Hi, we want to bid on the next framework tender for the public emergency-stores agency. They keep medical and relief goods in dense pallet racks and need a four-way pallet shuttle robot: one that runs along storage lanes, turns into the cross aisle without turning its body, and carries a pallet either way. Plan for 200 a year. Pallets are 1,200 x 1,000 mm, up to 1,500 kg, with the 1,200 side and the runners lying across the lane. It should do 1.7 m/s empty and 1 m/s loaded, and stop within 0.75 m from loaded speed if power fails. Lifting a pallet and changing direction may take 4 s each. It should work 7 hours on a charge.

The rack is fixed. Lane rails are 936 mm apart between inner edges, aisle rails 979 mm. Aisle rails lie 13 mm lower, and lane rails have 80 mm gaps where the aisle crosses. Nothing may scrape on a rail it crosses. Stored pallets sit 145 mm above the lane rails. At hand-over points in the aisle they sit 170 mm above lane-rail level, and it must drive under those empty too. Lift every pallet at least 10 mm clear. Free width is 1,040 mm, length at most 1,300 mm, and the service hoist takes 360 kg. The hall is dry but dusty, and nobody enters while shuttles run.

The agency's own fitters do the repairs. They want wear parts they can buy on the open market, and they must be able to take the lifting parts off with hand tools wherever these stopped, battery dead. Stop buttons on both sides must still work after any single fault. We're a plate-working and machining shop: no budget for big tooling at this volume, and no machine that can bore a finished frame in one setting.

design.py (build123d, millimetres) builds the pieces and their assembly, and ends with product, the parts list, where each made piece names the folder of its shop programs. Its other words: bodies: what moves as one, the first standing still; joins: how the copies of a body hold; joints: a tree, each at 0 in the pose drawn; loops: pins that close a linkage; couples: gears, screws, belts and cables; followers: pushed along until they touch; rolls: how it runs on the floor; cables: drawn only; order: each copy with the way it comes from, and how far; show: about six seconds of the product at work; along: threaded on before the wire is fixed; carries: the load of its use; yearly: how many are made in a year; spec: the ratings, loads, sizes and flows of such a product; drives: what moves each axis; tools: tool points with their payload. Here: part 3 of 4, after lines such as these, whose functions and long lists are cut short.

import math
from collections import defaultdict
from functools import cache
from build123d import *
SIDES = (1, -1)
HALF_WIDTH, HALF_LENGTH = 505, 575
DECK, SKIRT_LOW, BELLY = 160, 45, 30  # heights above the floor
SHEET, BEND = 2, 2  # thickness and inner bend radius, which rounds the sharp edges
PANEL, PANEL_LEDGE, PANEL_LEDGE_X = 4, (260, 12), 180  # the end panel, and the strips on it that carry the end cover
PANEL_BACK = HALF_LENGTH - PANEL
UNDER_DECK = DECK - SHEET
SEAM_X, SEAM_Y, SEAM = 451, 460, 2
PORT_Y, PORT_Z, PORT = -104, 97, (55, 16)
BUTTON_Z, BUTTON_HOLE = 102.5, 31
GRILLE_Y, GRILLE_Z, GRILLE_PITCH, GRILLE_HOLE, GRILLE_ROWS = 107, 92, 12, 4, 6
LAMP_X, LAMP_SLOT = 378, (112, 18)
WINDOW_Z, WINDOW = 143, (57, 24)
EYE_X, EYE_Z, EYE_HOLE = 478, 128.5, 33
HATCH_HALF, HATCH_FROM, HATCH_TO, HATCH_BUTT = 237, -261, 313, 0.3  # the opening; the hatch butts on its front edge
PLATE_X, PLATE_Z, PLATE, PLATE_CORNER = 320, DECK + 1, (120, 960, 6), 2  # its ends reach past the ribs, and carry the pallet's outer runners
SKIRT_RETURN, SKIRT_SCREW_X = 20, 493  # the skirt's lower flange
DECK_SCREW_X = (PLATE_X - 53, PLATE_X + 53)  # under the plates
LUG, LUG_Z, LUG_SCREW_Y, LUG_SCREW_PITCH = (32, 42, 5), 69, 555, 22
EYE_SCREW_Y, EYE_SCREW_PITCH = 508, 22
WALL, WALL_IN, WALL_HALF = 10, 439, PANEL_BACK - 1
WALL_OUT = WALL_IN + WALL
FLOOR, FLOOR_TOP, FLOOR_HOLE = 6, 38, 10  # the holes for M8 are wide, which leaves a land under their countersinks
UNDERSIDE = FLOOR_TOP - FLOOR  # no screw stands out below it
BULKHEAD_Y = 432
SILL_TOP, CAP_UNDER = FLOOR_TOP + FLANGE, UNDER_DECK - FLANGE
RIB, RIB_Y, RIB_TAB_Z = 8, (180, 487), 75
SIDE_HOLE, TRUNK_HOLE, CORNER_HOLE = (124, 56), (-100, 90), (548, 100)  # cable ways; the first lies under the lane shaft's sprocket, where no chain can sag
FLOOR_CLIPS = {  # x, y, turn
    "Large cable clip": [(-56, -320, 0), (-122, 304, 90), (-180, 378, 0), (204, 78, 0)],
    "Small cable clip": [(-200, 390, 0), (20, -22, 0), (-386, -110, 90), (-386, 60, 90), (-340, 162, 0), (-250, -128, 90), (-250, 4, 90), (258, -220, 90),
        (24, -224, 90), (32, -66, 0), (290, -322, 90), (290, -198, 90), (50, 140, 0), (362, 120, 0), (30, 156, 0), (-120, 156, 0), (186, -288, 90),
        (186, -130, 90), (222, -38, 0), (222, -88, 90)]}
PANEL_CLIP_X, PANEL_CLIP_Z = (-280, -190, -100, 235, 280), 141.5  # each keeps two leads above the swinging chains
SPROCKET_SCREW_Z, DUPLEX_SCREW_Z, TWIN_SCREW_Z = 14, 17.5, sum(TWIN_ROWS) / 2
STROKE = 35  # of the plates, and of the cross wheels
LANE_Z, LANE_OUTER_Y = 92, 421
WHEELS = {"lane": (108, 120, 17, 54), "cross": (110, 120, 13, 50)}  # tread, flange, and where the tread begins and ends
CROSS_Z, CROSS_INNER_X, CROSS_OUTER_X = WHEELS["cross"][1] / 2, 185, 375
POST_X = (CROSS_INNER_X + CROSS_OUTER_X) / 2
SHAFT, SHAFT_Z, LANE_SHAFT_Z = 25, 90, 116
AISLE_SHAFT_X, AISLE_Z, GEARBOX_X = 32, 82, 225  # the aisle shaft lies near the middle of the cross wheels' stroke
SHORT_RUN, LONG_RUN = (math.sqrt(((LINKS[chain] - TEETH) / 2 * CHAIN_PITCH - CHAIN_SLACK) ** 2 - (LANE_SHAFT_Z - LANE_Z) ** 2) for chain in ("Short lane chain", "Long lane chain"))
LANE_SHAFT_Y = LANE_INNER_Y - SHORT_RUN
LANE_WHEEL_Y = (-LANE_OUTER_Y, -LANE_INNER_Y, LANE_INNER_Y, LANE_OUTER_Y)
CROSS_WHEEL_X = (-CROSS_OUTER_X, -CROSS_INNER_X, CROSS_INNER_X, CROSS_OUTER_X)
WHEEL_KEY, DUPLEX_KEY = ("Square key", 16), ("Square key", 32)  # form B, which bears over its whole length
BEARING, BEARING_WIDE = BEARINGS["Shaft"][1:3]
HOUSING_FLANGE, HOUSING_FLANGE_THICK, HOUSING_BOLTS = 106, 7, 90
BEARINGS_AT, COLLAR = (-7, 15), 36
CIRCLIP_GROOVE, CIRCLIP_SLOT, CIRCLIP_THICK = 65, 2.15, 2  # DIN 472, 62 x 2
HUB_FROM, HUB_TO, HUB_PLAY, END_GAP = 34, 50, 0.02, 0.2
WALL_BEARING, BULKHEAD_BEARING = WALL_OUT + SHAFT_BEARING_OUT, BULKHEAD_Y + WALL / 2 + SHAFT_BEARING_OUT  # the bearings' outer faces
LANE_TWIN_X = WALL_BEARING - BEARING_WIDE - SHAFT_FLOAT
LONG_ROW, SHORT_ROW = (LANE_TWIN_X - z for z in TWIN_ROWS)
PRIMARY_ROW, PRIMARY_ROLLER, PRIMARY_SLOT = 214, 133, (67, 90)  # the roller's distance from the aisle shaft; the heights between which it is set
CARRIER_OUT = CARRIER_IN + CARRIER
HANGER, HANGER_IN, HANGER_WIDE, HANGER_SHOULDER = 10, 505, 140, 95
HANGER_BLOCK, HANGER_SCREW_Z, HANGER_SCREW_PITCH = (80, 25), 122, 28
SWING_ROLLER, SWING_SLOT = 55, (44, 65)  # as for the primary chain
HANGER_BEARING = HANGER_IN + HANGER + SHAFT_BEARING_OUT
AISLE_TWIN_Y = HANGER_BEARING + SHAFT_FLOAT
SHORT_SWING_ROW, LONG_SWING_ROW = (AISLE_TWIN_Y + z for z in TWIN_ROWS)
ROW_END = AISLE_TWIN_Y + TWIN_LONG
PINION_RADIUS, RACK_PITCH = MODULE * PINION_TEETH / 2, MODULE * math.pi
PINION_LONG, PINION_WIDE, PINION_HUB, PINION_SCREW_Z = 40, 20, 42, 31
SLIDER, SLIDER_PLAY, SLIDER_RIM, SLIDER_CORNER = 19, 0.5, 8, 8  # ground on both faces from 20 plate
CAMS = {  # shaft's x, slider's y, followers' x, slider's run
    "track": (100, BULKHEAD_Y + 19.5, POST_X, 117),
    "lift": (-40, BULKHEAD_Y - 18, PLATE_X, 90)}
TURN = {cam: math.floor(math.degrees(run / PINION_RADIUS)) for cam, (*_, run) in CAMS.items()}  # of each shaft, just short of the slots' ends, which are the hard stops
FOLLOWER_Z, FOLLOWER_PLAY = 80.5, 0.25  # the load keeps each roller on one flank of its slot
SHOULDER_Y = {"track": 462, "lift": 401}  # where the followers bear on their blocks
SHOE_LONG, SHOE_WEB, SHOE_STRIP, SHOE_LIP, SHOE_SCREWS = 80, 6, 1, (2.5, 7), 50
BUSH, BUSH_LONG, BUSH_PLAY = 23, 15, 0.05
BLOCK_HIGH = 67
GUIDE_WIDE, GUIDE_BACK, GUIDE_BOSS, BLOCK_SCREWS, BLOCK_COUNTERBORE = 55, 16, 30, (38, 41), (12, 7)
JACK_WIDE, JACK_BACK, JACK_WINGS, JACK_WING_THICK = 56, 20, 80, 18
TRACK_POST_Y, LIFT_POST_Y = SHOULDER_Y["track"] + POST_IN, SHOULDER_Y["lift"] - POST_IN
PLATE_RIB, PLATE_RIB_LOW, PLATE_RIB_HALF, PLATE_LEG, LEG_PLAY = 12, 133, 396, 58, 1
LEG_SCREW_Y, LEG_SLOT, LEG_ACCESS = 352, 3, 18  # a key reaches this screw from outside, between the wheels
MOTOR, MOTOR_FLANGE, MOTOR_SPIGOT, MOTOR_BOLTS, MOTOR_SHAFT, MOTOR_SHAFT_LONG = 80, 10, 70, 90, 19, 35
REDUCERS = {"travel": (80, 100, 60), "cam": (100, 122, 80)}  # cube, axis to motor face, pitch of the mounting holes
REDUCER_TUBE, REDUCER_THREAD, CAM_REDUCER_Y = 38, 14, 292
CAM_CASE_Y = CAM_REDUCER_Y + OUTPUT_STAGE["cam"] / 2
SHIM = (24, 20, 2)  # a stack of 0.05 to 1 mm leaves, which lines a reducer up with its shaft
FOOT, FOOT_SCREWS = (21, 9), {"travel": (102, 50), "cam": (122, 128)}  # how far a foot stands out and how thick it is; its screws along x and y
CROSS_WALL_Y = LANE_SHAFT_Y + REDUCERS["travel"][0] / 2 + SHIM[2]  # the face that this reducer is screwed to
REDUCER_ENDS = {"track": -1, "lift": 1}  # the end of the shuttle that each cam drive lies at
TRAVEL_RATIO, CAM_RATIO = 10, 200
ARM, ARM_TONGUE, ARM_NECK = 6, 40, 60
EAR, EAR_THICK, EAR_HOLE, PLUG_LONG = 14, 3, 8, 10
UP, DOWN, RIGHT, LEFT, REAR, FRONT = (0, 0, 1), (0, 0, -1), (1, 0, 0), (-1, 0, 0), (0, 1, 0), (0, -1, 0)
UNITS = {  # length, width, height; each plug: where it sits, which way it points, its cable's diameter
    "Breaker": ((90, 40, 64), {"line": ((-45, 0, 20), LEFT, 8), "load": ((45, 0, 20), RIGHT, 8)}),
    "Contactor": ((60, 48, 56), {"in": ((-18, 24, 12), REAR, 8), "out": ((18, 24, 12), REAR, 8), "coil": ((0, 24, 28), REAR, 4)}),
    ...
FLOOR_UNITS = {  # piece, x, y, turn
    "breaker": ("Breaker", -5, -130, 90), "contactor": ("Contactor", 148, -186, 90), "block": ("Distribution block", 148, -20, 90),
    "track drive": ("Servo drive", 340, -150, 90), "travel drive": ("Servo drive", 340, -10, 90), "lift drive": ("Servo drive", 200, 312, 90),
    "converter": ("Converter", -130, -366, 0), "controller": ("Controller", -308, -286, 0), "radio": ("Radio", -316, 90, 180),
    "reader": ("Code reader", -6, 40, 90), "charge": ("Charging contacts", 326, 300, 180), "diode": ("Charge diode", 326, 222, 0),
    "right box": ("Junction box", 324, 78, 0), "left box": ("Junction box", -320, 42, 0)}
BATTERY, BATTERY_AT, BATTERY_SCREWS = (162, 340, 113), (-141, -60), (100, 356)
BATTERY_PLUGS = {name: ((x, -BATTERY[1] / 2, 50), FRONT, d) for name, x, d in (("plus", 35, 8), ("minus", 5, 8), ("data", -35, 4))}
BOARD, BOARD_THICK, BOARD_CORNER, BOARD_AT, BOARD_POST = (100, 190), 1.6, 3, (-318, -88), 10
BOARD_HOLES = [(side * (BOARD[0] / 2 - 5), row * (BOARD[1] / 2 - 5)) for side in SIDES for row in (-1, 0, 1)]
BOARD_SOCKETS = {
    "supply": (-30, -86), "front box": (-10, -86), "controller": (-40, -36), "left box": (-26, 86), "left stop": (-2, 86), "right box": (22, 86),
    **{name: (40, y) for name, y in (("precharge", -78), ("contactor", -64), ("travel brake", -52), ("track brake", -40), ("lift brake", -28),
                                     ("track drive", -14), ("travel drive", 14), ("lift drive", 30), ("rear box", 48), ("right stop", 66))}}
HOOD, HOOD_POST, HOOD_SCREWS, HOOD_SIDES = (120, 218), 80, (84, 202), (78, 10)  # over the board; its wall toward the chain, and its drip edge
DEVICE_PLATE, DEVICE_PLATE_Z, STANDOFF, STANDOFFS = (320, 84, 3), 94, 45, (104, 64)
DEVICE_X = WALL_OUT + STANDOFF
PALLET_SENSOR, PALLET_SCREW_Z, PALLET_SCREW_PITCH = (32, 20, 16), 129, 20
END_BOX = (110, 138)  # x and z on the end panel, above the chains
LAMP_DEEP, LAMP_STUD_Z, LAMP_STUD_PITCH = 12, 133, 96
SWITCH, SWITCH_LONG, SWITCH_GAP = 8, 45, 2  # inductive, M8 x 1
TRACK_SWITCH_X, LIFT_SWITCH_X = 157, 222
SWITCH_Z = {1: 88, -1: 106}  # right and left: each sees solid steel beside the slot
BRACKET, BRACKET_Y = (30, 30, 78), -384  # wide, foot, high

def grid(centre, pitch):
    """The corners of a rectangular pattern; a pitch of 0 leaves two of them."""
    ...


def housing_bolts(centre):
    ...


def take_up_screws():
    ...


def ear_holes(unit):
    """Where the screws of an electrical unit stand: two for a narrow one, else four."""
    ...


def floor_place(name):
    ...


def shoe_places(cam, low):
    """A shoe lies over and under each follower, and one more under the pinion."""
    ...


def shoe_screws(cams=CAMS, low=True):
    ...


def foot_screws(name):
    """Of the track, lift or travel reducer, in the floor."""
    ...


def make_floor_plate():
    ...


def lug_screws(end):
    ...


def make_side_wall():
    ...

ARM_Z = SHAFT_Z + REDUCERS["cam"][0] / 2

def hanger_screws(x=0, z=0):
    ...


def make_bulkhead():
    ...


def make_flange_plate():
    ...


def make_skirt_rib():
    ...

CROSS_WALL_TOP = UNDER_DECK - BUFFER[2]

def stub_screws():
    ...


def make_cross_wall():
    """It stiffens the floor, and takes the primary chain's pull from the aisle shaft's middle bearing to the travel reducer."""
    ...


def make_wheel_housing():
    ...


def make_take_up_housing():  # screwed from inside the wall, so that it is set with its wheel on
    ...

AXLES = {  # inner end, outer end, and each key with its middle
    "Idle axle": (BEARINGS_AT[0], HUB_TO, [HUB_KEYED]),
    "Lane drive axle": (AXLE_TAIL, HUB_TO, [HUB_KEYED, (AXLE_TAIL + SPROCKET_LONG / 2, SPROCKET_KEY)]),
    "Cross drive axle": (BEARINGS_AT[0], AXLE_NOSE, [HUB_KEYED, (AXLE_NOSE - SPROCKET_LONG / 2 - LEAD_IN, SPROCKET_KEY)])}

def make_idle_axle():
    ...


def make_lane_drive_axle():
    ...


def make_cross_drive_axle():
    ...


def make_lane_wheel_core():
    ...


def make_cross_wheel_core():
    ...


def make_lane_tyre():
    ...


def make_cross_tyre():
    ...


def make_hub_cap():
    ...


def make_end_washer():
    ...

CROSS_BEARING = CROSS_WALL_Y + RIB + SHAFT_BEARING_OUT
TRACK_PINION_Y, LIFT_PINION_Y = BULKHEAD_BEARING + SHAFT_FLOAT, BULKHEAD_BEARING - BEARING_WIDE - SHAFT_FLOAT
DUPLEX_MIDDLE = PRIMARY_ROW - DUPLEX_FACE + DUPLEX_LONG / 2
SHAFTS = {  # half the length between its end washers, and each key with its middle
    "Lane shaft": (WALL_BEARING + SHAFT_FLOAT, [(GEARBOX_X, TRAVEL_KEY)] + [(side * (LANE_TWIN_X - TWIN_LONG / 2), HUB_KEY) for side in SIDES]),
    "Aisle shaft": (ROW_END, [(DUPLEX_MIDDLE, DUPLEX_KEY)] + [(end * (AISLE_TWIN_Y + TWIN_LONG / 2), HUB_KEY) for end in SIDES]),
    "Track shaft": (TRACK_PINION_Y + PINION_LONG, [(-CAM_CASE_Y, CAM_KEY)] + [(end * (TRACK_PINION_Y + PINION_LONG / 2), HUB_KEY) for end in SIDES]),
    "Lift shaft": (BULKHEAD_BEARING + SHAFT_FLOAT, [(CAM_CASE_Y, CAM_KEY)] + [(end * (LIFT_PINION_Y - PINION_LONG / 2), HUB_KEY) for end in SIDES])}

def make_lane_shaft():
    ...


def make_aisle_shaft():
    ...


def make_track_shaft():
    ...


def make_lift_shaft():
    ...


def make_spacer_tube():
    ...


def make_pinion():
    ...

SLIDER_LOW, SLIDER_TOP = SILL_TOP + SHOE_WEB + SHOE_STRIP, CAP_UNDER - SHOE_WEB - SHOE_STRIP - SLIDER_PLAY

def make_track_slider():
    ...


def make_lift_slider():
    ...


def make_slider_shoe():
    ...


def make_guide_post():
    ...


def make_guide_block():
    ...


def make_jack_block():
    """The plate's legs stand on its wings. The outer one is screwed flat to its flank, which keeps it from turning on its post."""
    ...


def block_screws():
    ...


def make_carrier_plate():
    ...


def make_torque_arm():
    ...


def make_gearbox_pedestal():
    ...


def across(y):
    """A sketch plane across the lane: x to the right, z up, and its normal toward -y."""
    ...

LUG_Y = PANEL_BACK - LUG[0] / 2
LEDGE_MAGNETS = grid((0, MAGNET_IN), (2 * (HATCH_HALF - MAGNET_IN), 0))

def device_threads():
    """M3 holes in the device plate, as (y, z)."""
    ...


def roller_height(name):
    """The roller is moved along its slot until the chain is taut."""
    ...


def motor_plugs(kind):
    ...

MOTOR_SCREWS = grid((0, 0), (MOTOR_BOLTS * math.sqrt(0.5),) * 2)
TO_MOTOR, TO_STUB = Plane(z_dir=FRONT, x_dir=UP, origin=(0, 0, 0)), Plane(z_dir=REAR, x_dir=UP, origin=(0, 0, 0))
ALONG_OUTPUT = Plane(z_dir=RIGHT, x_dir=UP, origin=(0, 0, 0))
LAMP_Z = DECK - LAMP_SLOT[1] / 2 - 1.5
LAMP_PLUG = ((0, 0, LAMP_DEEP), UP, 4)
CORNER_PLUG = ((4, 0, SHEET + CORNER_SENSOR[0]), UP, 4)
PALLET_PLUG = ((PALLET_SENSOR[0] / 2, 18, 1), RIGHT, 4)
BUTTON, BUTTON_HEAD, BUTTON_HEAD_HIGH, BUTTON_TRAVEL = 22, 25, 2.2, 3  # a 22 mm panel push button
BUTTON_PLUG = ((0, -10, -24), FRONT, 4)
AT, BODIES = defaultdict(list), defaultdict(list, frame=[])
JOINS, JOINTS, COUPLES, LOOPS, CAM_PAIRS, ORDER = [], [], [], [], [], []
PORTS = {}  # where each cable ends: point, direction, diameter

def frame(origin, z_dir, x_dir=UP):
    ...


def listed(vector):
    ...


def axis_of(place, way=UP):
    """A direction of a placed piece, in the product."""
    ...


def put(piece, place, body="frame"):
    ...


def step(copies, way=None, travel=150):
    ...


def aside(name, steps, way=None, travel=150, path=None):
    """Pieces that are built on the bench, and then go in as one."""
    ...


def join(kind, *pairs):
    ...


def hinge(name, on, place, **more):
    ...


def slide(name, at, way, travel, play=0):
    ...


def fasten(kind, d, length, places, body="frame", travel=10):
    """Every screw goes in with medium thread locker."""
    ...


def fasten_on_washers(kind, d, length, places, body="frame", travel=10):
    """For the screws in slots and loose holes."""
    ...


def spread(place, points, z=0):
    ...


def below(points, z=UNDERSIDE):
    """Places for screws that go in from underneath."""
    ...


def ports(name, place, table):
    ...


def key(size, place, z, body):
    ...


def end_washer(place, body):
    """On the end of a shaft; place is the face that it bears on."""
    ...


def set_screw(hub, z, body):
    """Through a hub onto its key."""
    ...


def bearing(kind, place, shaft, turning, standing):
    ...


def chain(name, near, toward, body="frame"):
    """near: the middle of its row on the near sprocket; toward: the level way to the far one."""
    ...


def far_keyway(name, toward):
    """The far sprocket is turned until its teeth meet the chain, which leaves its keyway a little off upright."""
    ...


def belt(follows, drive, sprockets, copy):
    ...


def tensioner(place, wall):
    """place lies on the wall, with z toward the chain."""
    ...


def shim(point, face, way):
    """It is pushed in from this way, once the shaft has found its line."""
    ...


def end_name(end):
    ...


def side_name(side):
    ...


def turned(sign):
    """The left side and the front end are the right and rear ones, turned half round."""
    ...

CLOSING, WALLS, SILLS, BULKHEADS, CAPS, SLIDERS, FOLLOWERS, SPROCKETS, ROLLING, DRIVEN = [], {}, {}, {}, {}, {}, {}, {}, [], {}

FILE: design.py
def weld_frame():
    """MIG stitch welds, none where a shoe or a foot sits; tabs and slots hold the plates square. Walls and bulkheads are bored flat:
    each shaft runs in two of their seats at most, and what else it passes is lined up with it by shims and loose holes.
    Sill, bulkhead and cap are welded first, and the posts' holes are reamed through that girder while there is no floor under it."""
    floor = put("Floor plate", Pos(0, 0, UNDERSIDE))
    ORDER.append(step(floor))
    for end in SIDES:
        SILLS[end] = put("Flange plate", turned(end) * frame((0, BULKHEAD_Y, SILL_TOP), DOWN, LEFT))
        BULKHEADS[end] = put("Bulkhead", across(end * BULKHEAD_Y + WALL / 2))
        CAPS[end] = put("Flange plate", turned(end) * Pos(0, BULKHEAD_Y, CAP_UNDER))
        join("weld", (floor, SILLS[end]), (SILLS[end], BULKHEADS[end]), (BULKHEADS[end], CAPS[end]))
        ORDER.extend(aside(end_name(end) + " girder", [step(SILLS[end]), step(BULKHEADS[end], UP), step(CAPS[end], UP)], UP))
    cross = put("Cross wall", across(CROSS_WALL_Y + RIB))
    join("weld", (floor, cross))
    ORDER.append(step(cross, UP))
    for side in SIDES:
        wall = WALLS[side] = put("Side wall", Plane.YZ.offset(side * (WALL_IN + WALL / 2) - WALL / 2))
        ribs = [put("Skirt rib", turned(side) * Location(across(end * y + RIB / 2)) * Pos(WALL_OUT, 0)) for y in RIB_Y for end in SIDES]
        join("weld", *[(wall, other) for other in (floor, cross, *SILLS.values(), *BULKHEADS.values(), *CAPS.values(), *ribs)])
        ORDER.extend([step(wall, (side, 0, 0)), step(ribs, (side, 0, 0))])


def fit_sliders(cam):
    """Each slides in between sill and cap with its shoes on: the track sliders from outside, the lift sliders from inside.
    The shoes' lips, the slots and the racks are greased."""
    _, y, follower_x, run = CAMS[cam]
    for end in SIDES:
        name = f"{end_name(end)} {cam} slider"
        SLIDERS[cam, end] = put(f"{cam.title()} slider", across(end * y + SLIDER / 2), name)
        slide(name, (follower_x, end * y, SLIDER_LOW), RIGHT, run)
        low = [Pos(x, end * y, SILL_TOP) for x, _ in shoe_places(cam, True)]
        high = [frame((x, end * y, CAP_UNDER), DOWN, RIGHT) for x, _ in shoe_places(cam, False)]
        steps = [step(SLIDERS[cam, end])]
        for place in low + high:
            shoe, strip = put("Slider shoe", place), put("Shoe strip", place * Pos(0, 0, SHOE_WEB))
            join("glue", (strip, shoe))
            steps += aside(shoe.lower(), [step(shoe), step(strip, axis_of(place), 20)], -axis_of(place), 20)
        ORDER.extend(aside(name, steps, path=[[0, end * 150, 0]] if cam == "track" else [[0, -end * 100, 0], [0, 0, 150]]))
    ORDER.append(fasten("Countersunk screw", 4, 12, below([(x, end * y) for x, _ in shoe_screws([cam]) for end in SIDES], FLOOR_TOP)))
    ORDER.append(fasten("Countersunk screw", 4, 12, [Pos(x, end * y, UNDER_DECK) for x, _ in shoe_screws([cam], False) for end in SIDES]))


def bushed_block(piece, place, body):
    block = put(piece, place, body)
    bushes = [put("Bush", place * Pos(0, 0, z), body) for z in (-BLOCK_HIGH / 2, BLOCK_HIGH / 2 - BUSH_LONG)]
    join("press", *[(bush, block) for bush in bushes])
    return [step(block), step(bushes[0], DOWN, 30), step(bushes[1], UP, 30)]


def follower(cam, side, end, body):
    """Tightened in its block on the bench; its roller runs in a slot of the slider."""
    way = (0, -end if cam == "track" else end, 0)
    copy = FOLLOWERS[cam, side, end] = put("Cam follower", frame((side * CAMS[cam][2], end * SHOULDER_Y[cam], FOLLOWER_Z), way), body)
    if not any(pair["joint"] == body for pair in CAM_PAIRS):
        CAM_PAIRS.append({"joint": body, "between": [copy, SLIDERS[cam, end]], "pushed": True})  # the slot is closed, and drives both ways
    return step(copy, way, 40)


def drop_posts(x, y):
    points = grid((0, 0), (2 * x, 2 * y))
    ORDER.extend([step([put("Guide post", Pos(*point, FLOOR_TOP)) for point in points], UP), fasten("Countersunk screw", 8, 16, below(points))])


def plate_name(side):
    return f"{side_name(side)} pallet lift"


def fit_jacks():
    fit_sliders("lift")
    for side in SIDES:
        slide(plate_name(side), (side * PLATE_X, LIFT_POST_Y, FOLLOWER_Z), UP, STROKE, FOLLOWER_PLAY)
        for end in SIDES:
            steps = bushed_block("Jack block", Pos(side * PLATE_X, end * LIFT_POST_Y, FOLLOWER_Z) * turned(-end), plate_name(side))
            steps.append(follower("lift", side, end, plate_name(side)))
            ORDER.extend(aside(f"{end_name(end)} {side_name(side)} jack", steps, path=[[0, -end * 90, 0], [0, 0, 150]]))
    drop_posts(PLATE_X, LIFT_POST_Y)


def stick_clips():
    """While the floor is still open from above."""
    clips = [put(piece, Pos(x, y, FLOOR_TOP) * Rot(0, 0, turn)) for piece, places in FLOOR_CLIPS.items() for x, y, turn in places]
    join("glue", *[(clip, "Floor plate-1") for clip in clips])
    ORDER.append(step(clips, UP))


def wheel_unit(name, kind, piece, place, host, keyway=UP):
    """A stub axle in its housing, and the wheel on it. place lies on the mounting face, with z outward."""
    out, sliding = axis_of(place), piece == "Lane drive axle"
    spun = frame(place.position, out, keyway)
    hinge(name, host, frame(place.position, RIGHT if kind == "lane" else REAR))
    shaft, housing = put(piece, spun, name), put("Take-up housing" if sliding else "Wheel housing", place, host)
    inner, outer = (bearing("Wheel", place * Pos(0, 0, z), shaft, name, host) for z in BEARINGS_AT)
    clip = put("Circlip", place * Pos(0, 0, BEARINGS_AT[0] - CIRCLIP_THICK), host)
    join("snap", (clip, housing))  # drawn together with pliers, and let go in its groove
    steps = aside(name + " unit", [step(shaft), step(inner, -out, 80), step(outer, out, 100), step(housing, out, 130), step(clip, -out, 70)], out, 130)
    if sliding:  # levered along its slot until the chain is taut
        steps.extend(fasten_on_washers("Cap screw", 6, 20, spread(place * Rot(180, 0, 0), take_up_screws(), WALL), travel=60))
    else:
        steps.append(fasten("Countersunk screw", 6, 16, spread(place, housing_bolts((0, 0)), HOUSING_FLANGE_THICK), host))
    keys = [key(size, spun, z, name) for z, size in AXLES[piece][2]]
    core, tread = put(f"{kind.title()} wheel core", spun, name), put(f"{kind.title()} tyre", spun, name)
    join("overmould", (tread, core))
    steps.extend([keys[0], *aside(name, [step(core), {"put": [tread], "in_place": "poured"}], out, 100)])  # injected round the core
    if piece == "Cross drive axle":
        steps.append(step(put("Spacer tube", spun * Pos(0, 0, HUB_TO), name), out, 50))
    else:
        steps.extend(end_washer(spun * Pos(0, 0, HUB_TO), name))
    if kind == "lane":
        cap = put("Hub cap", spun * Pos(0, 0, WHEELS[kind][3]), name)
        join("press", (cap, core))
        steps.append(step(cap, out, 20))
    else:
        ROLLING.append([name, core, tread])
    return steps + keys[1:]


LANE_DRIVES = {3: ("Short lane chain", SHORT_ROW, REAR), 2: ("Long lane chain", LONG_ROW, FRONT)}  # by wheel: chain, row, and the way from the shaft
SWING_DRIVES = {3: ("Short swing chain", SHORT_SWING_ROW, RIGHT), 2: ("Long swing chain", LONG_SWING_ROW, LEFT)}


def fit_lane_wheels():
    for side in SIDES:
        for k, y in enumerate(LANE_WHEEL_Y, 1):
            name, place = f"{side_name(side)} lane wheel {k}", frame((side * WALL_OUT, y, LANE_Z), (side, 0, 0))
            if k not in LANE_DRIVES:
                ORDER.extend(wheel_unit(name, "lane", "Idle axle", place, "frame"))
                continue
            piece, row, toward = LANE_DRIVES[k]
            keyway = far_keyway(piece, toward)
            ORDER.extend(wheel_unit(name, "lane", "Lane drive axle", place, "frame", keyway))
            hub = frame((side * row, y, LANE_Z), (side if row == SHORT_ROW else -side, 0, 0), keyway)
            SPROCKETS[name] = put("Sprocket", hub, name)
            ORDER.extend([step(SPROCKETS[name], (-side, 0, 0), 40), set_screw(hub, SPROCKET_SCREW_Z, name)])


def gear_motor(name, kind, place, shaft_body, ratio):
    """A reducer with its motor. place lies where the axes cross."""
    title, rotor_body = kind.title(), name + " rotor"
    inlet, motor = place * Location(TO_MOTOR), place * frame((0, -REDUCERS[kind][1], 0), REAR, RIGHT)
    hinge(rotor_body, "frame", motor)
    reducer = [put(f"{title} reducer case", place), put(f"{title} reducer input", inlet, rotor_body), put(f"{title} reducer output", place * Location(ALONG_OUTPUT), shaft_body)]
    servo = [put(f"{title} stator", motor), put(f"{title} rotor", motor * Rot(0, 0, -90), rotor_body), put(f"{title} brake", motor), put(f"{title} encoder", motor)]
    COUPLES.append({"follows": rotor_body, "drive": shaft_body, "ratio": ratio, "between": reducer[1:], "unit": True})
    DRIVEN[name] = servo[:2]
    ports(name + " servo", motor, motor_plugs(kind))
    return reducer, [step(servo, -axis_of(motor), 50), fasten("Cap screw", 6, 20, spread(motor * Rot(180, 0, 0), MOTOR_SCREWS, MOTOR_FLANGE))]


def screw_feet(name, x):
    """Once its shaft turns freely, a reducer is shimmed where it hangs, and screwed down."""
    ORDER.extend(shim((a, b, FLOOR_TOP), UP, RIGHT if a > x else LEFT) for a, b in foot_screws(name))
    ORDER.extend(fasten_on_washers("Cap screw", 6, 20, [Pos(a, b, FLOOR_TOP + SHIM[2] + FOOT[1]) for a, b in foot_screws(name)]))


def thread_shaft(piece, body, place, keys_first):
    """The shaft goes through walls and hubs with its keys in. The keys that lie outside its bearings are left for later."""
    shaft = put(piece, place, body)
    keys = [key(size, place, z, body) for z, size in SHAFTS[piece][1]]
    ORDER.extend(aside(piece.lower() + " with keys", [step(shaft), *keys[:keys_first]], axis_of(place), 1200))
    return shaft, [frame(place.position, axis_of(place) * end) for end in SIDES], keys


def shaft_bearing(shaft, body, outward, face):
    return step(bearing("Shaft", outward * Pos(0, 0, face - BEARING_WIDE), shaft, body, "frame"), axis_of(outward), 70)


FROM_ABOVE = [[0, 0, 120]]


def fit_cam_drives():
    """The lift pinions lie inside the bulkheads, and rest in their racks until the shaft comes; the track pinions lie outside."""
    for cam in ("lift", "track"):
        x, body, piece, inboard, at = CAMS[cam][0], cam + " shaft", cam.title() + " shaft", cam == "lift", REDUCER_ENDS[cam]
        hinge(body, "frame", frame((x, 0, SHAFT_Z), FRONT), range=[0, TURN[cam]])
        hubs = [frame((x, end * (LIFT_PINION_Y if inboard else TRACK_PINION_Y), SHAFT_Z), (0, -end if inboard else end, 0)) for end in SIDES]
        pinions = [put("Pinion", hub, body) for hub in hubs]
        if inboard:
            ORDER.extend({"put": [pinion], "path": [[0, -end * 30, 0], *FROM_ABOVE]} for pinion, end in zip(pinions, SIDES))
        reducer, steps = gear_motor(cam, "cam", Pos(x, at * CAM_REDUCER_Y, SHAFT_Z) * Rot(0, 0, -90 * at), body, CAM_RATIO)
        ORDER.extend(aside(cam + " gear motor", [step(reducer), *steps], UP))
        shaft, ends, keys = thread_shaft(piece, body, frame((x, 0, SHAFT_Z), REAR), 3 if inboard else 1)
        ORDER.extend(shaft_bearing(shaft, body, outward, BULKHEAD_BEARING) for outward in ends)
        if not inboard:
            fit_sliders(cam)
            ORDER.extend(keys[1:] + [step(pinion, axis_of(outward), 60) for pinion, outward in zip(pinions, ends)])
        for end, outward, hub, pinion in zip(SIDES, ends, hubs, pinions):
            ORDER.extend([*end_washer(outward * Pos(0, 0, SHAFTS[piece][0]), body), set_screw(hub, PINION_SCREW_Z, body)])
            COUPLES.append({"follows": f"{end_name(end)} {cam} slider", "drive": body, "ratio": round(math.radians(PINION_RADIUS), 5), "between": [SLIDERS[cam, end], pinion]})
        screw_feet(cam, x)
        top = Pos(x, at * CAM_CASE_Y, ARM_Z) * turned(at)
        ORDER.append({"put": [put("Torque arm", top)], "path": [[0, -at * 45, 0], [0, 0, 50]]})
        ORDER.extend(fasten_on_washers("Button screw", 8, 20, spread(top, grid((0, 0), (REDUCERS["cam"][2],) * 2), ARM)))


def fit_travel_drive():
    """The lane shaft goes through the reducer, which then carries it. It is pushed aside for each twin sprocket, and back into it."""
    centre, foot = Pos(GEARBOX_X, LANE_SHAFT_Y, LANE_SHAFT_Z), Pos(GEARBOX_X, LANE_SHAFT_Y, FLOOR_TOP + SHIM[2])
    reducer, steps = gear_motor("travel", "travel", centre, "travel", TRAVEL_RATIO)
    stub = frame(centre.position, REAR, far_keyway("Primary chain", RIGHT))
    hinge("travel stub", "frame", stub)
    reducer.append(put("Travel reducer stub", stub, "travel stub"))
    COUPLES.append({"follows": "travel stub", "drive": "travel", "ratio": 1, "between": [reducer[3], reducer[2]], "unit": True})
    steps += [step(put("Gearbox pedestal", foot), DOWN, 20), fasten("Countersunk screw", 8, 50, below(grid((GEARBOX_X, LANE_SHAFT_Y), (REDUCERS["travel"][2],) * 2), foot.position.Z))]
    ORDER.extend(aside("travel gear motor", [step(reducer), *steps], UP))

    place = frame((0, LANE_SHAFT_Y, LANE_SHAFT_Z), RIGHT)
    hinge("travel", "frame", place)
    shaft, ends, keys = thread_shaft("Lane shaft", "travel", place, 3)
    hubs = {side: frame((side * LANE_TWIN_X, LANE_SHAFT_Y, LANE_SHAFT_Z), (-side, 0, 0)) for side in SIDES}
    for side, hub in hubs.items():
        twin = put("Twin sprocket", hub, "travel")
        ORDER.append({**step(twin, UP, 100), "aside": {copy: [-side * 70, 0, 0] for copy in [shaft] + [one["put"][0] for one in keys]}})
        for k, (piece, row, toward) in LANE_DRIVES.items():
            wheel = f"{side_name(side)} lane wheel {k}"
            belt(wheel, "travel", [SPROCKETS[wheel], twin], chain(piece, (side * row, LANE_SHAFT_Y, LANE_SHAFT_Z), toward))
    for outward, hub in zip(ends, hubs.values()):
        ORDER.extend([shaft_bearing(shaft, "travel", outward, WALL_BEARING), *end_washer(outward * Pos(0, 0, SHAFTS["Lane shaft"][0]), "travel"), set_screw(hub, TWIN_SCREW_Z, "travel")])

    screw_feet("travel", GEARBOX_X)
    ORDER.extend(shim((x, CROSS_WALL_Y, z), FRONT, RIGHT if x > GEARBOX_X else LEFT) for x, z in stub_screws())
    ORDER.extend(fasten_on_washers("Button screw", 8, 25, [frame((x, CROSS_WALL_Y + RIB, z), REAR) for x, z in stub_screws()]))
    hub = stub * Pos(0, 0, PRIMARY_ROW - LANE_SHAFT_Y)
    SPROCKETS["travel stub"] = put("Duplex sprocket", hub, "travel stub")
    ORDER.extend([key(DUPLEX_KEY, stub, DUPLEX_MIDDLE - LANE_SHAFT_Y, "travel stub"), step(SPROCKETS["travel stub"], REAR, 40), set_screw(hub, DUPLEX_SCREW_Z, "travel stub")])


def fit_carriers():
    """The inner wheels are driven. The right guide block is set to its post and then screwed tight, from the open end."""
    for end in SIDES:
        body, out = f"{end_name(end)} track change", Vector(0, end, 0)
        slide(body, (POST_X, end * TRACK_POST_Y, FOLLOWER_Z), UP, STROKE, FOLLOWER_PLAY)
        steps = [step(put("Carrier plate", turned(end) * Location(across(CARRIER_OUT)), body))]
        for side in SIDES:
            block = bushed_block("Guide block", Pos(side * POST_X, end * TRACK_POST_Y, FOLLOWER_Z) * turned(end), body)
            steps.extend(aside(f"{end_name(end)} {side_name(side)} guide block", block, out, 30))
        seat = end * (TRACK_POST_Y + GUIDE_BACK - BLOCK_COUNTERBORE[1])
        steps.append(fasten("Cap screw", 6, 50, [frame((x, seat, z), out) for x, z in block_screws()], body))
        steps.extend(follower("track", side, end, body) for side in SIDES)
        for k, x in enumerate(CROSS_WHEEL_X, 1):
            name, place = f"{end_name(end)} cross wheel {k}", frame((x, end * CARRIER_OUT, CROSS_Z), out)
            if k not in SWING_DRIVES:
                steps.extend(wheel_unit(name, "cross", "Idle axle", place, body))
                continue
            piece, row, toward = SWING_DRIVES[k]
            keyway = far_keyway(piece, toward)
            steps.extend(wheel_unit(name, "cross", "Cross drive axle", place, body, keyway))
            hub = frame((x, end * row, CROSS_Z), out if row == SHORT_SWING_ROW else -out, keyway)
            SPROCKETS[name] = put("Sprocket", hub, name)
            steps.extend([step(SPROCKETS[name], out, 40), set_screw(hub, SPROCKET_SCREW_Z, name), *end_washer(frame((x, end * ROW_END, CROSS_Z), out, keyway), name)])
        ORDER.extend(aside(f"{end_name(end)} carrier", steps, out))
    drop_posts(POST_X, TRACK_POST_Y)

def fit_aisle_shaft():
    """Its middle bearing sits in the cross wall. The hangers take their places from the shaft, and are then screwed tight.
    At each end one chain runs to the left and one to the right, so that their pulls cancel; they swing as the carrier moves."""
    body, place = "aisle shaft", frame((AISLE_SHAFT_X, 0, AISLE_Z), REAR)
    hinge(body, "frame", place)
    hub = place * Pos(0, 0, PRIMARY_ROW)
    duplex = put("Duplex sprocket", hub, body)
    ORDER.extend([shaft_bearing("Aisle shaft-1", body, place, CROSS_BEARING) | {"travel": 30}, step(duplex, UP, 120)])
    shaft, ends, keys = thread_shaft("Aisle shaft", body, place, 1)
    ORDER.extend([set_screw(hub, DUPLEX_SCREW_Z, body), *tensioner(frame((AISLE_SHAFT_X + PRIMARY_ROLLER, CROSS_WALL_Y + RIB, roller_height("Primary chain")), REAR), RIB)])
    belt(body, "travel stub", [duplex, SPROCKETS["travel stub"]], chain("Primary chain", hub.position, RIGHT))
    for end, outward, twin_key in zip(SIDES, ends, keys[1:]):
        name, out, face = end_name(end), axis_of(outward), end * (HANGER_IN + HANGER)
        ORDER.append(step(put("Hanger block", frame((AISLE_SHAFT_X, end * (BULKHEAD_Y + WALL / 2), HANGER_SCREW_Z), out, RIGHT)), out, 140))
        steps = [step(put("Bearing hanger", Pos(AISLE_SHAFT_X, 0) * turned(end) * Location(across(HANGER_IN + HANGER))))]
        for piece, _, toward in SWING_DRIVES.values():
            steps.extend(tensioner(frame((AISLE_SHAFT_X + toward[0] * SWING_ROLLER, face, roller_height(piece)), out), HANGER))
        ORDER.extend([*aside(name + " hanger", steps, out, 90), shaft_bearing(shaft, body, outward, HANGER_BEARING)])
        ORDER.extend(fasten_on_washers("Cap screw", 8, 90, [frame((x, face, z), out) for x, z in hanger_screws(AISLE_SHAFT_X, HANGER_SCREW_Z)]))
        hub = outward * Pos(0, 0, AISLE_TWIN_Y)
        twin = put("Twin sprocket", hub, body)
        ORDER.extend([twin_key, step(twin, out, 60), set_screw(hub, TWIN_SCREW_Z, body), *end_washer(outward * Pos(0, 0, ROW_END), body)])
        for k, (piece, row, toward) in SWING_DRIVES.items():
            wheel, swing = f"{name} cross wheel {k}", f"{name} {piece.lower()}"
            near, far = Vector(AISLE_SHAFT_X, end * row, AISLE_Z), Vector(CROSS_WHEEL_X[k - 1], end * row, CROSS_Z)
            hinge(swing, "frame", frame(near, REAR))
            LOOPS.append({"type": "slot", "between": [swing, wheel], "at": listed(far), "axis": [0, 1, 0], "along": listed((far - near).normalized())})
            belt(wheel, body, [SPROCKETS[wheel], twin], chain(piece, near, toward, swing))


def close_chains():
    """The rollers and the driven lane wheels are then set, the swing chains' with the cross wheels down."""
    ORDER.extend(CLOSING)


def grommet(piece, place):
    return step(put(piece, place), axis_of(place), 30)


def fit_electrics():
    for side in SIDES:
        ORDER.append(grommet("Large grommet", frame((side * WALL_IN, *SIDE_HOLE), (side, 0, 0))))
        ORDER.append(grommet("Small grommet", frame((TRUNK_HOLE[0], side * (BULKHEAD_Y + WALL / 2), TRUNK_HOLE[1]), (0, -side, 0))))
    for side in SIDES:  # each switch sees a head of the front slider at one end of its run
        face = frame((side * TRACK_SWITCH_X, SWITCH_GAP + SLIDER / 2 - CAMS["track"][1], SWITCH_Z[side]), FRONT)
        switch = put("Inductive switch", face)
        ORDER.extend([{"put": [switch], "path": [[0, 40, 0], *FROM_ABOVE]}, step(put("Switch nut", frame((face.position.X, WALL / 2 - BULKHEAD_Y, face.position.Z), REAR)), REAR, 40)])
        PORTS[f"{side_name(side)} track switch"] = ((face * Pos(0, 0, -SWITCH_LONG)).position, Vector(REAR), 4)
        foot = Pos(side * LIFT_SWITCH_X, BRACKET_Y, FLOOR_TOP)
        face = frame((side * LIFT_SWITCH_X, SWITCH_GAP + SLIDER / 2 - CAMS["lift"][1], SWITCH_Z[side]), FRONT)
        nuts = [put("Switch nut", frame((face.position.X, y, face.position.Z), way)) for y, way in ((BRACKET_Y, FRONT), (BRACKET_Y + SHEET, REAR))]
        steps = [step(put("Switch bracket", foot)), step(put("Inductive switch", face), REAR, 30), step(nuts[0], FRONT, 30), step(nuts[1], REAR, 40)]
        ORDER.extend(aside(f"{side_name(side)} lift switch", steps, UP))
        ORDER.append(fasten("Cap screw", 4, 6, spread(foot, grid((0, BRACKET[1] - 10), (BRACKET[0] - 14, 0)), SHEET)))
        PORTS[f"{side_name(side)} lift switch"] = ((face * Pos(0, 0, -SWITCH_LONG)).position, Vector(REAR), 4)
    screws = []
    for name, (unit, *_) in FLOOR_UNITS.items():
        ORDER.append(step(put(unit, floor_place(name)), UP))
        ports(name, floor_place(name), UNITS[unit][1])
        screws += spread(floor_place(name), ear_holes(unit), EAR_THICK)
    ORDER.append(fasten("Cap screw", 4, 8, screws, travel=120))
    board = Pos(*BOARD_AT, FLOOR_TOP + BOARD_POST)
    ORDER.append(step([put("Board standoff", place) for place in spread(board, BOARD_HOLES, -BOARD_POST)], UP, 20))
    ORDER.extend([step(put("Interface board", board), UP), fasten("Cap screw", 3, 6, spread(board, BOARD_HOLES, BOARD_THICK))])
    hood, posts = Pos(*BOARD_AT, FLOOR_TOP + HOOD_POST), grid((0, 0), HOOD_SCREWS)
    ORDER.append(step([put("Hood standoff", place) for place in spread(hood, posts, -HOOD_POST)], UP, 20))
    ORDER.extend([step(put("Board hood", hood), UP), fasten("Cap screw", 4, 8, spread(hood, posts, SHEET))])
    for name, (x, y) in BOARD_SOCKETS.items():
        PORTS["board " + name] = ((board * Pos(x, y, BOARD_THICK)).position, Vector(UP), None)
    tray, battery = Pos(*BATTERY_AT, FLOOR_TOP), Pos(*BATTERY_AT, FLOOR_TOP + SHEET)
    ORDER.extend([step(put("Battery tray", tray), UP), step(put("Battery", battery), UP), fasten("Cap screw", 5, 10, spread(battery, grid((0, 0), BATTERY_SCREWS), EAR_THICK))])
    ports("battery", battery, BATTERY_PLUGS)


def close_ends():
    for end in SIDES:
        name, out, back = end_name(end), Vector(0, end, 0), turned(end) * Location(across(PANEL_BACK))
        panel = put("End panel", back * Pos(0, 0, -PANEL))
        lugs = [put("Panel lug", turned(end) * Pos(side * (WALL_IN - LUG[2] / 2) - LUG[2] / 2, LUG_Y, LUG_Z) * Location(Plane.YZ)) for side in SIDES]
        lugs += [put("Panel ledge", turned(end) * Pos(side * PANEL_LEDGE_X, PANEL_BACK - PANEL_LEDGE[1] / 2, UNDER_DECK - PANEL)) for side in SIDES]
        units = [("Obstacle sensor", "obstacle", back * Pos(0, WINDOW_Z)), ("Junction box", "box", back * Pos(end * END_BOX[0], END_BOX[1]) * turned(end))]
        seats = [seat for unit, _, place in units for seat in spread(place, ear_holes(unit))]
        seats += spread(back, [stud for side in SIDES for stud in grid((side * LAMP_X, LAMP_STUD_Z), (LAMP_STUD_PITCH, 0))])
        studs, devices = [put("Weld stud", seat) for seat in seats], []
        join("weld", *[(panel, other) for other in lugs + studs])
        for unit, label, place in units:
            devices.append(put(unit, place))
            ports(f"{name} {label}", place, UNITS[unit][1])
        for side in SIDES:
            place = back * Pos(end * side * LAMP_X, LAMP_Z)
            devices.append(put("Lamp", place))
            ports(f"{name} {side_name(side)}", place, {"lamp": LAMP_PLUG})
        nuts = [put("Nut M4", seat * Pos(0, 0, EAR_THICK)) for seat in seats]
        clips = [put("Large cable clip", back * Pos(end * x, PANEL_CLIP_Z)) for x in PANEL_CLIP_X]
        join("glue", *[(clip, panel) for clip in clips])
        ORDER.extend(aside(name + " panel", [step(panel), *[step(copies, -out, 40) for copies in (lugs, studs, devices, nuts, clips)]], out, 80))
        ORDER.append(step(put("End cover", turned(end) * Pos(0, HALF_LENGTH)), UP))
        for side in SIDES:
            way, x = Vector(side, 0, 0), side * (SEAM_X + SHEET)
            ORDER.append(step(put("Right corner cap" if side == end else "Left corner cap", Pos(side * SEAM_X, end * HALF_LENGTH) * turned(end)), way, 60))
            ORDER.append(fasten("Cap screw", 5, 20, [frame((x, y, z), way) for y, z in lug_screws(end)]))
            ORDER.append(grommet("Small grommet", frame((side * WALL_IN, end * CORNER_HOLE[0], CORNER_HOLE[1]), way)))
            place = frame((side * EYE_X, end * (HALF_LENGTH - SHEET), EYE_Z), -out, way)
            ORDER.append(step(put("Corner sensor", place), way, 60))
            ORDER.append(fasten("Cap screw", 4, 16, [frame((x + side * EAR_THICK, y, z), way) for y, z in grid((end * EYE_SCREW_Y, EYE_Z), (0, EYE_SCREW_PITCH))]))
            ports(f"{name} {side_name(side)}", place, {"corner": CORNER_PLUG})


def close_sides():
    for side in SIDES:
        name, out = side_name(side), Vector(side, 0, 0)
        plate = turned(side) * Location(Plane.YZ.offset(DEVICE_X))
        behind = lambda y, z: plate * Pos(y, z) * Rot(0, 180, 0)
        pattern = grid((0, DEVICE_PLATE_Z), STANDOFFS)
        ORDER.append(step([put("Plate standoff", place) for place in spread(plate, pattern, -STANDOFF)], out, 20))
        steps, devices = [step(put("Device plate", plate))], []
        for unit, place, table in (("Side sensor", behind(PORT_Y, PORT_Z), UNITS["Side sensor"][1]), ("Sounder", behind(GRILLE_Y, GRILLE_Z), UNITS["Sounder"][1]),
                                   ("Pallet sensor", behind(0, PALLET_SCREW_Z), {"lead": PALLET_PLUG})):
            devices.append(put(unit, place))
            ports(f"{name} {unit.lower()}", place, table)
        steps += [step(devices, -out, 30), fasten("Cap screw", 3, 6, [behind(y, z) * Pos(0, 0, EAR_THICK) for y, z in device_threads()])]
        seat, cap = plate * Pos(0, BUTTON_Z, DEVICE_PLATE[2]), f"{name} stop button"
        steps += [step([put("Stop button body", seat), put("Stop button", seat, cap)], out, 50), step(put("Stop button nut", behind(0, BUTTON_Z)), -out, 50)]
        slide(cap, seat.position, -out, BUTTON_TRAVEL)
        PORTS[cap] = ((seat * Pos(BUTTON_PLUG[0])).position, axis_of(seat, BUTTON_PLUG[1]), BUTTON_PLUG[2])
        ORDER.extend(aside(name + " devices", steps, out, 60))
        ORDER.append(fasten("Button screw", 4, 10, spread(plate, pattern, DEVICE_PLATE[2])))
        ORDER.append(step(put("Side skirt", turned(side) * Pos(HALF_WIDTH, 0)), out, 80))
        ORDER.append(fasten("Button screw", 4, 10, below([(side * SKIRT_SCREW_X, end * y) for y in RIB_Y for end in SIDES], SKIRT_LOW)))


def close_deck():
    deck, ledges, magnets = put("Centre deck", Pos(0, 0, 0)), [], []
    for y, sign in ((HATCH_FROM, 1), (HATCH_TO, -1)):
        place = Pos(0, y, UNDER_DECK - SHEET) * turned(sign)
        ledges.append(put("Hatch ledge", place))
        pair = [put("Magnet", seat) for seat in spread(place, LEDGE_MAGNETS)]
        join("weld", (deck, ledges[-1]))  # spot welds
        join("glue", *[(magnet, ledges[-1]) for magnet in pair])
        magnets += pair
    ORDER.extend(aside("deck", [step(deck), step(ledges, DOWN, 20), step(magnets, UP, 20)], UP, 50))
    ORDER.append(step([put("Deck strip", turned(side) * Pos(PLATE_X, 0)) for side in SIDES], UP, 50))
    ORDER.append(fasten("Countersunk screw", 3, 8, [Pos(*point, DECK) for x in DECK_SCREW_X for point in grid((0, 0), (2 * x, 2 * BULKHEAD_Y))]))
    for side in SIDES:
        body, flank = plate_name(side), PLATE_X + JACK_WIDE / 2
        plate = put("Lifting plate", Pos(side * PLATE_X, 0, PLATE_Z), body)
        ribs = [put("Plate rib", turned(side) * Location(Plane.YZ.offset(x)), body) for x in (flank, flank - JACK_WIDE - LEG_PLAY - PLATE_RIB)]
        join("weld", *[(plate, rib) for rib in ribs])
        ORDER.extend(aside(body, [step(plate), step(ribs, DOWN, 20)], UP, 110))
        ORDER.extend(fasten_on_washers("Cap screw", 8, 25, [frame((side * (flank + PLATE_RIB), end * LEG_SCREW_Y, FOLLOWER_Z), (side, 0, 0)) for end in SIDES], body, 150))
    buffer = put("Hatch buffer", Pos(CAMS["track"][0], CROSS_WALL_Y + RIB / 2, CROSS_WALL_TOP))
    join("glue", (buffer, "Cross wall-1"))
    hatch = put("Hatch", Pos(0, 0, UNDER_DECK))  # a blade in its seam lifts it; breaker and battery lie under it
    join("magnet", *[(hatch, magnet) for magnet in magnets])
    ORDER.extend([step(buffer, UP, 20), step(hatch, UP, 20)])


for stage in (weld_frame, fit_jacks, stick_clips, fit_lane_wheels, fit_cam_drives, fit_travel_drive, fit_carriers,
              fit_aisle_shaft, close_chains, fit_electrics, close_ends, close_sides, close_deck):
    stage()


# ---------------------------------------------------------------- Cables

CABLE_BEND = 3.2  # radius, in diameters
ROUTES = {  # from plug to plug, by these corners. None passes under a chain that can sag.
    # 51.2 V: battery, breaker, contactor, charging contacts, precharge and the block's fused outlets
    ("contactor out", "block switched"): [(88, -168, 50), (88, -84, 50)],
    ("block plus", "contactor in"): [(78, -52, 50), (78, -204, 50)],
    ("breaker load", "block unswitched"): [(-6, -20, 58), (90, -20, 58), (104, -20, 50)],
    ("block travel", "travel drive supply"): [(258, -30, 50), (272, -40, 50)],
    ("block track", "track drive supply"): [(222, -80, 50), (222, -180, 50)],
    ("charge power", "diode in"): [(352, 300, 100), (352, 222, 100)],
    ("battery plus", "breaker line"): [(-106, -264, 90), (-106, -270, 44), (-106, -320, 44), (-6, -320, 44), (-6, -214, 44), (-6, -198, 58)],
    ("battery minus", "block minus"): [(-136, -266, 90), (-90, -266, 90), (-80, -266, 50), (-30, -266, 50), (-30, -16, 50), (82, -16, 50), (98, 12, 50)],
    ("block charge", "diode out"): [(270, 44, 50), (270, 94, 50), (270, 102, 94), (270, 142, 94), (300, 156, 94), (300, 180, 94), (300, 190, 98),
        (300, 222, 98)],
    ("block lift", "lift drive supply"): [(190, 10, 50), (202, 10, 44), (280, 10, 44), (280, 52, 44), (280, 68, 72), (280, 282, 72), (234, 282, 72),
        (220, 282, 102), (126, 282, 102), (126, 282, 50)],
    ("block converter", "converter in"): [(108, 44, 50), (98, 44, 42), (74, 44, 42), (74, -22, 42), (-36, -22, 42), (-36, -256, 42), (-114, -256, 42),
        (-114, -278, 42), (-114, -288, 50), (-114, -304, 50), (-100, -314, 50)],
    ("board precharge", "block precharge"): [(-278, -166, 80), (-248, -166, 80), (-248, -262, 80), (-248, -262, 48), (-106, -262, 48), (-98, -262, 42),
        (-30, -262, 42), (-30, -66, 42), (96, -66, 42), (102, -68, 42), (120, -68, 42), (120, -68, 96), (148, -68, 96)],
    # Motors and encoders
    ("travel drive motor", "travel servo motor"): [(350, -34, 116), (350, -86, 116), (306, -86, 116), (290, -66, 116)],
    ("track drive motor", "track servo motor"): [(350, -174, 106), (288, -174, 106), (288, -212, 106), (288, -228, 90)],
    ("lift drive motor", "lift servo motor"): [(210, 288, 106), (210, 394, 106), (210, 394, 44), (-122, 394, 44), (-122, 216, 44), (-172, 216, 44),
        (-178, 216, 90), (-228, 216, 90)],
    ("travel drive encoder", "travel servo encoder"): [(350, 14, 116), (350, -36, 116), (358, -46, 116), (358, -192, 116)],
    ("track drive encoder", "track servo encoder"): [(350, -126, 96), (350, -172, 96), (366, -182, 96), (366, -226, 96), (366, -236, 90)],
    ("lift drive encoder", "lift servo encoder"): [(210, 336, 98), (210, 358, 98), (204, 368, 98), (204, 390, 98), (204, 390, 52), (-116, 390, 52),
        (-126, 390, 42), (-274, 390, 42), (-274, 226, 42), (-306, 226, 42), (-306, 226, 90)],
    # Controller, and the CAN bus from drive to drive
    ("controller radio", "radio data"): [(-328, -210, 52), (-352, -210, 52), (-362, -210, 42), (-386, -210, 42), (-386, 162, 42), (-292, 162, 42),
        (-292, 140, 42), (-292, 130, 50)],
    ("controller reader", "reader data"): [(-308, -214, 52), (-284, -214, 52), (-274, -214, 42), (-250, -214, 42), (-250, 102, 42), (-250, 112, 50),
        (-250, 134, 50), (-6, 134, 50), (-6, 92, 50), (-6, 84, 54)],
    ("controller battery", "battery data"): [(-268, -218, 52), (-230, -218, 52), (-230, -254, 52), (-230, -254, 90), (-176, -254, 90)],
    ("track drive bus out", "travel drive bus in"): [(278, -120, 50), (278, -100, 50), (278, -92, 42), (278, -32, 42), (258, -26, 42), (258, -2, 42),
        (278, -2, 42), (286, -2, 50)],
    ("travel drive bus out", "lift drive bus in"): [(278, 20, 50), (278, 20, 78), (278, 80, 78), (278, 86, 80), (278, 320, 80), (138, 320, 80), (138, 320, 50)],
    ("controller bus", "track drive bus in"): [(-288, -218, 52), (-268, -218, 52), (-260, -218, 60), (-240, -218, 60), (-240, -322, 60), (-240, -328, 42),
        (-240, -394, 42), (258, -394, 42), (258, -142, 42), (278, -142, 42), (286, -142, 50)],
    # 24 V: the board's supply, coils, torque-off leads and trunks
    ("board controller", "controller board"): [(-358, -124, 92), (-358, -160, 92), (-352, -172, 92), (-352, -200, 92), (-352, -210, 52)],
    ("converter out", "board supply"): [(-160, -326, 50), (-160, -316, 42), (-160, -260, 42), (-230, -260, 42), (-230, -174, 42), (-230, -174, 90),
        (-348, -174, 90)],
    ("board rear box", "rear box trunk"): [(-278, -40, 86), (-278, -10, 86), (-284, 0, 86), (-284, 20, 86), (-268, 32, 86), (-268, 196, 86), (-268, 196, 44),
        (-268, 378, 44), (-120, 378, 44), (-120, 378, 90), (-120, 410, 90), (-100, 422, 90), (-100, 490, 90), (-100, 490, 138), (74, 490, 138)],
    ("board front box", "front box trunk"): [(-328, -174, 90), (-328, -238, 90), (-232, -238, 90), (-228, -274, 90), (-100, -274, 90), (-100, -490, 90),
        (-100, -490, 138), (74, -490, 138)],
    ("board left box", "left box trunk"): [(-344, -2, 114), (-344, 42, 114), (-344, 42, 86), (-356, 42, 74)],
    ("board right box", "right box trunk"): [(-296, -2, 94), (-256, -2, 94), (-256, -2, 44), (-256, 132, 44), (160, 132, 44), (160, 78, 44), (248, 78, 44),
        (248, 78, 88), (288, 78, 88)],
    ("board contactor", "contactor coil"): [(-278, -152, 80), (-238, -152, 80), (-238, -330, 80), (-238, -330, 42), (24, -330, 42), (24, -186, 42),
        (100, -186, 42), (102, -186, 66)],
    ("board travel brake", "travel servo brake"): [(-278, -140, 96), (-248, -140, 96), (-248, -324, 96), (-248, -324, 42), (-248, -400, 42), (290, -400, 42),
        (290, -130, 42), (290, -130, 116)],
    ("board track brake", "track servo brake"): [(-278, -128, 98), (-244, -128, 98), (-244, -326, 98), (-244, -326, 46), (-244, -396, 46), (260, -396, 46),
        (260, -218, 46), (260, -218, 90), (328, -218, 90)],
    ("board lift brake", "lift servo brake"): [(-278, -116, 84), (-278, -60, 84), (-268, -52, 84), (-268, 22, 84), (-268, 30, 92), (-268, 232, 92),
        (-268, 238, 90)],
    ("board track drive", "track drive stop"): [(-278, -102, 84), (-226, -102, 84), (-226, -176, 84), (-236, -184, 84), (-236, -336, 84), (-236, -336, 42),
        (20, -336, 42), (20, -388, 42), (204, -388, 42), (204, -340, 42), (228, -338, 42), (228, -160, 42), (252, -160, 42), (260, -160, 50)],
    ("board travel drive", "travel drive stop"): [(-278, -74, 80), (-226, -74, 80), (-226, 140, 80), (-226, 140, 42), (152, 140, 42), (160, 140, 56),
        (182, 140, 56), (182, 78, 56), (182, 70, 42), (182, -20, 42), (252, -20, 42), (260, -20, 50)],
    ("board lift drive", "lift drive stop"): [(-278, -58, 82), (-230, -58, 82), (-230, 238, 82), (-54, 238, 82), (-50, 238, 60), (16, 238, 60), (16, 302, 60),
        (136, 302, 60), (144, 302, 50)],
    # Stop buttons, and the sides' sensors and sounders
    ("right stop button", "board right stop"): [(474, 0, 52), (474, 120, 52), (436, 120, 52), (428, 120, 42), (296, 120, 42), (294, 96, 42), (186, 96, 42),
        (178, 96, 50), (158, 96, 50), (158, 128, 50), (158, 136, 42), (158, 156, 42), (-270, 156, 42), (-270, 156, 80), (-270, 6, 80), (-278, -2, 80),
        (-278, -22, 80)],
    ("left stop button", "board left stop"): [(-474, 0, 54), (-474, 118, 54), (-320, 118, 54), (-320, 118, 82), (-320, -2, 82)],
    ("right sounder lead", "right box 6"): [(484, 44, 92), (484, 44, 52), (484, 126, 52), (360, 126, 52), (360, 126, 80), (360, 78, 80)],
    ("right side sensor lead", "right box 5"): [(486, -104, 54), (486, 42, 54), (490, 50, 54), (490, 130, 54), (376, 130, 54), (376, 130, 82), (376, 78, 82),
        (348, 78, 82)],
    ("right pallet sensor lead", "right box 4"): [(494, -40, 146), (454, -40, 146), (454, -40, 54), (454, 98, 54), (454, 106, 58), (454, 124, 58),
        (376, 124, 58), (374, 124, 82), (336, 124, 82), (336, 78, 82)],
    ("left sounder lead", "left box 1"): [(-484, -46, 92), (-484, -46, 52), (-484, 124, 52), (-344, 124, 52), (-344, 124, 80), (-344, 42, 80)],
    ("left side sensor lead", "left box 2"): [(-486, 104, 60), (-464, 104, 60), (-456, 120, 60), (-362, 120, 60), (-358, 120, 82), (-332, 120, 82),
        (-332, 42, 82)],
    ("left pallet sensor lead", "left box 3"): [(-494, 32, 146), (-490, 40, 146), (-490, 58, 146), (-490, 58, 54), (-490, 130, 54), (-326, 130, 54),
        (-326, 130, 100), (-326, 42, 100), (-326, 42, 80), (-320, 42, 72)],
    ("right track switch", "right box 1"): [(158, -380, 88), (186, -380, 88), (186, -380, 42), (186, -38, 42), (258, -38, 42), (258, -38, 80), (300, -38, 80),
        (300, 78, 80)],
    ("right lift switch", "right box 2"): [(222, -336, 88), (222, -336, 42), (222, -44, 42), (260, -44, 42), (260, -44, 80), (312, -44, 80), (312, 78, 80)],
    ("left track switch", "left box 6"): [(-158, -248, 106), (-284, -248, 106), (-284, 42, 106)],
    ("left lift switch", "left box 5"): [(-222, -254, 106), (-290, -254, 106), (-290, 42, 106), (-290, 42, 80), (-296, 42, 72)]}
END_ROUTES = {  # at the rear end, from each device to its port of the box; the front end is its mirror image
    ("obstacle lead", "box 2"): [(0, 526, 143), (80, 526, 144), (98, 526, 138)],
    ("left lamp", "box 3"): [(-378, 535, 149), (-330, 535, 144), (-300, 565, 144), (-80, 565, 144), (-48, 520, 144), (90, 520, 144), (110, 520, 138)],
    ("left corner", "box 4"): [(-482, 502, 128), (-482, 502, 100), (-482, 548, 100), (-420, 548, 100), (-420, 548, 139), (-320, 548, 139), (-300, 565, 139),
        (-86, 565, 139), (-52, 514, 144), (100, 514, 144), (122, 514, 138)],
    ("right lamp", "box 5"): [(378, 535, 149), (330, 535, 144), (300, 565, 144), (215, 565, 144), (180, 530, 144), (152, 530, 144), (134, 530, 138)],
    ("right corner", "box 6"): [(482, 502, 128), (482, 502, 100), (482, 548, 100), (420, 548, 100), (420, 548, 139), (320, 548, 139), (300, 565, 139),
        (215, 565, 139), (180, 530, 138), (146, 530, 138)]}
for end in SIDES:
    ROUTES |= {tuple(f"{end_name(end)} {plug}" for plug in pair): [(x, end * y, z) for x, y, z in corners] for pair, corners in END_ROUTES.items()}


def cable(start, end, corners):
    """It leaves each plug along the plug's axis, and rounds every corner. All cables lie on the frame."""
    (first, out, d), (last, back, other) = PORTS[start], PORTS[end]
    d, points = d or other, [first, *map(Vector, corners), last]
    points[1], points[-2] = (plug + way * (corner - plug).dot(way) for plug, way, corner in ((first, out, points[1]), (last, back, points[-2])))
    legs = [b - a for a, b in zip(points, points[1:])]
    angles = [math.radians(a.get_angle(b)) for a, b in zip(legs, legs[1:])]
    halves = [0, *(math.tan(angle / 2) for angle in angles), 0]
    fits = [leg.length / (a + b) for leg, a, b in zip(legs, halves, halves[1:])]  # the largest radius that each leg has room for
    through = [(first, out)]
    for k, angle in enumerate(angles):
        radius, along, steps = min(CABLE_BEND * d, *fits[k:k + 2]), legs[k].normalized(), math.ceil(angle / 0.55)
        inward = along.cross(legs[k + 1]).cross(along).normalized()
        for turn in (angle * n / steps for n in range(steps + 1)):
            point = points[k + 1] + (along * (math.sin(turn) - halves[k + 1]) + inward * (1 - math.cos(turn))) * radius
            if min((point - through[-1][0]).length, (point - last).length) > 1.5:
                through.append((point, along * math.cos(turn) + inward * math.sin(turn)))
    colour = "#d86018 plastic" if d == 8 and "board" not in start else "black rubber"
    return {"d": d, "finish": colour, "through": [["frame", listed(point), listed(way)] for point, way in through + [(last, -back)]]}


CABLES = [cable(*plugs_joined, corners) for plugs_joined, corners in ROUTES.items()]


if __name__ == "__main__":
    assembly = Compound(children=[
        *[place * make_floor_plate() for place in AT["Floor plate"]],  # Floor plate
        *[place * make_flange_plate() for place in AT["Flange plate"]],  # Flange plate
        *[place * make_bulkhead() for place in AT["Bulkhead"]],  # Bulkhead
        *[place * make_cross_wall() for place in AT["Cross wall"]],  # Cross wall
        *[place * make_side_wall() for place in AT["Side wall"]],  # Side wall
        *[place * make_skirt_rib() for place in AT["Skirt rib"]],  # Skirt rib
        *[place * make_lift_slider() for place in AT["Lift slider"]],  # Lift slider
        *[place * make_slider_shoe() for place in AT["Slider shoe"]],  # Slider shoe
        *[place * make_jack_block() for place in AT["Jack block"]],  # Jack block
        *[place * make_guide_post() for place in AT["Guide post"]],  # Guide post
        *[place * make_idle_axle() for place in AT["Idle axle"]],  # Idle axle
        *[place * make_wheel_housing() for place in AT["Wheel housing"]],  # Wheel housing
        *[place * make_take_up_housing() for place in AT["Take-up housing"]],  # Take-up housing
        *[place * make_lane_wheel_core() for place in AT["Lane wheel core"]],  # Lane wheel core
        *[place * make_lane_tyre() for place in AT["Lane tyre"]],  # Lane tyre
        *[place * make_end_washer() for place in AT["End washer"]],  # End washer
        *[place * make_hub_cap() for place in AT["Hub cap"]],  # Hub cap
        *[place * make_lane_drive_axle() for place in AT["Lane drive axle"]],  # Lane drive axle
        *[place * make_gearbox_pedestal() for place in AT["Gearbox pedestal"]],  # Gearbox pedestal
        *[place * make_aisle_shaft() for place in AT["Aisle shaft"]],  # Aisle shaft
        *[place * make_spacer_tube() for place in AT["Spacer tube"]],  # Spacer tube
        *[place * make_pinion() for place in AT["Pinion"]],  # Pinion
        *[place * make_lift_shaft() for place in AT["Lift shaft"]],  # Lift shaft
        *[place * make_torque_arm() for place in AT["Torque arm"]],  # Torque arm
        *[place * make_track_shaft() for place in AT["Track shaft"]],  # Track shaft
        *[place * make_track_slider() for place in AT["Track slider"]],  # Track slider
        *[place * make_lane_shaft() for place in AT["Lane shaft"]],  # Lane shaft
        *[place * make_carrier_plate() for place in AT["Carrier plate"]],  # Carrier plate
        *[place * make_guide_block() for place in AT["Guide block"]],  # Guide block
        *[place * make_cross_drive_axle() for place in AT["Cross drive axle"]],  # Cross drive axle
        *[place * make_cross_wheel_core() for place in AT["Cross wheel core"]],  # Cross wheel core
        *[place * make_cross_tyre() for place in AT["Cross tyre"]],  # Cross tyre
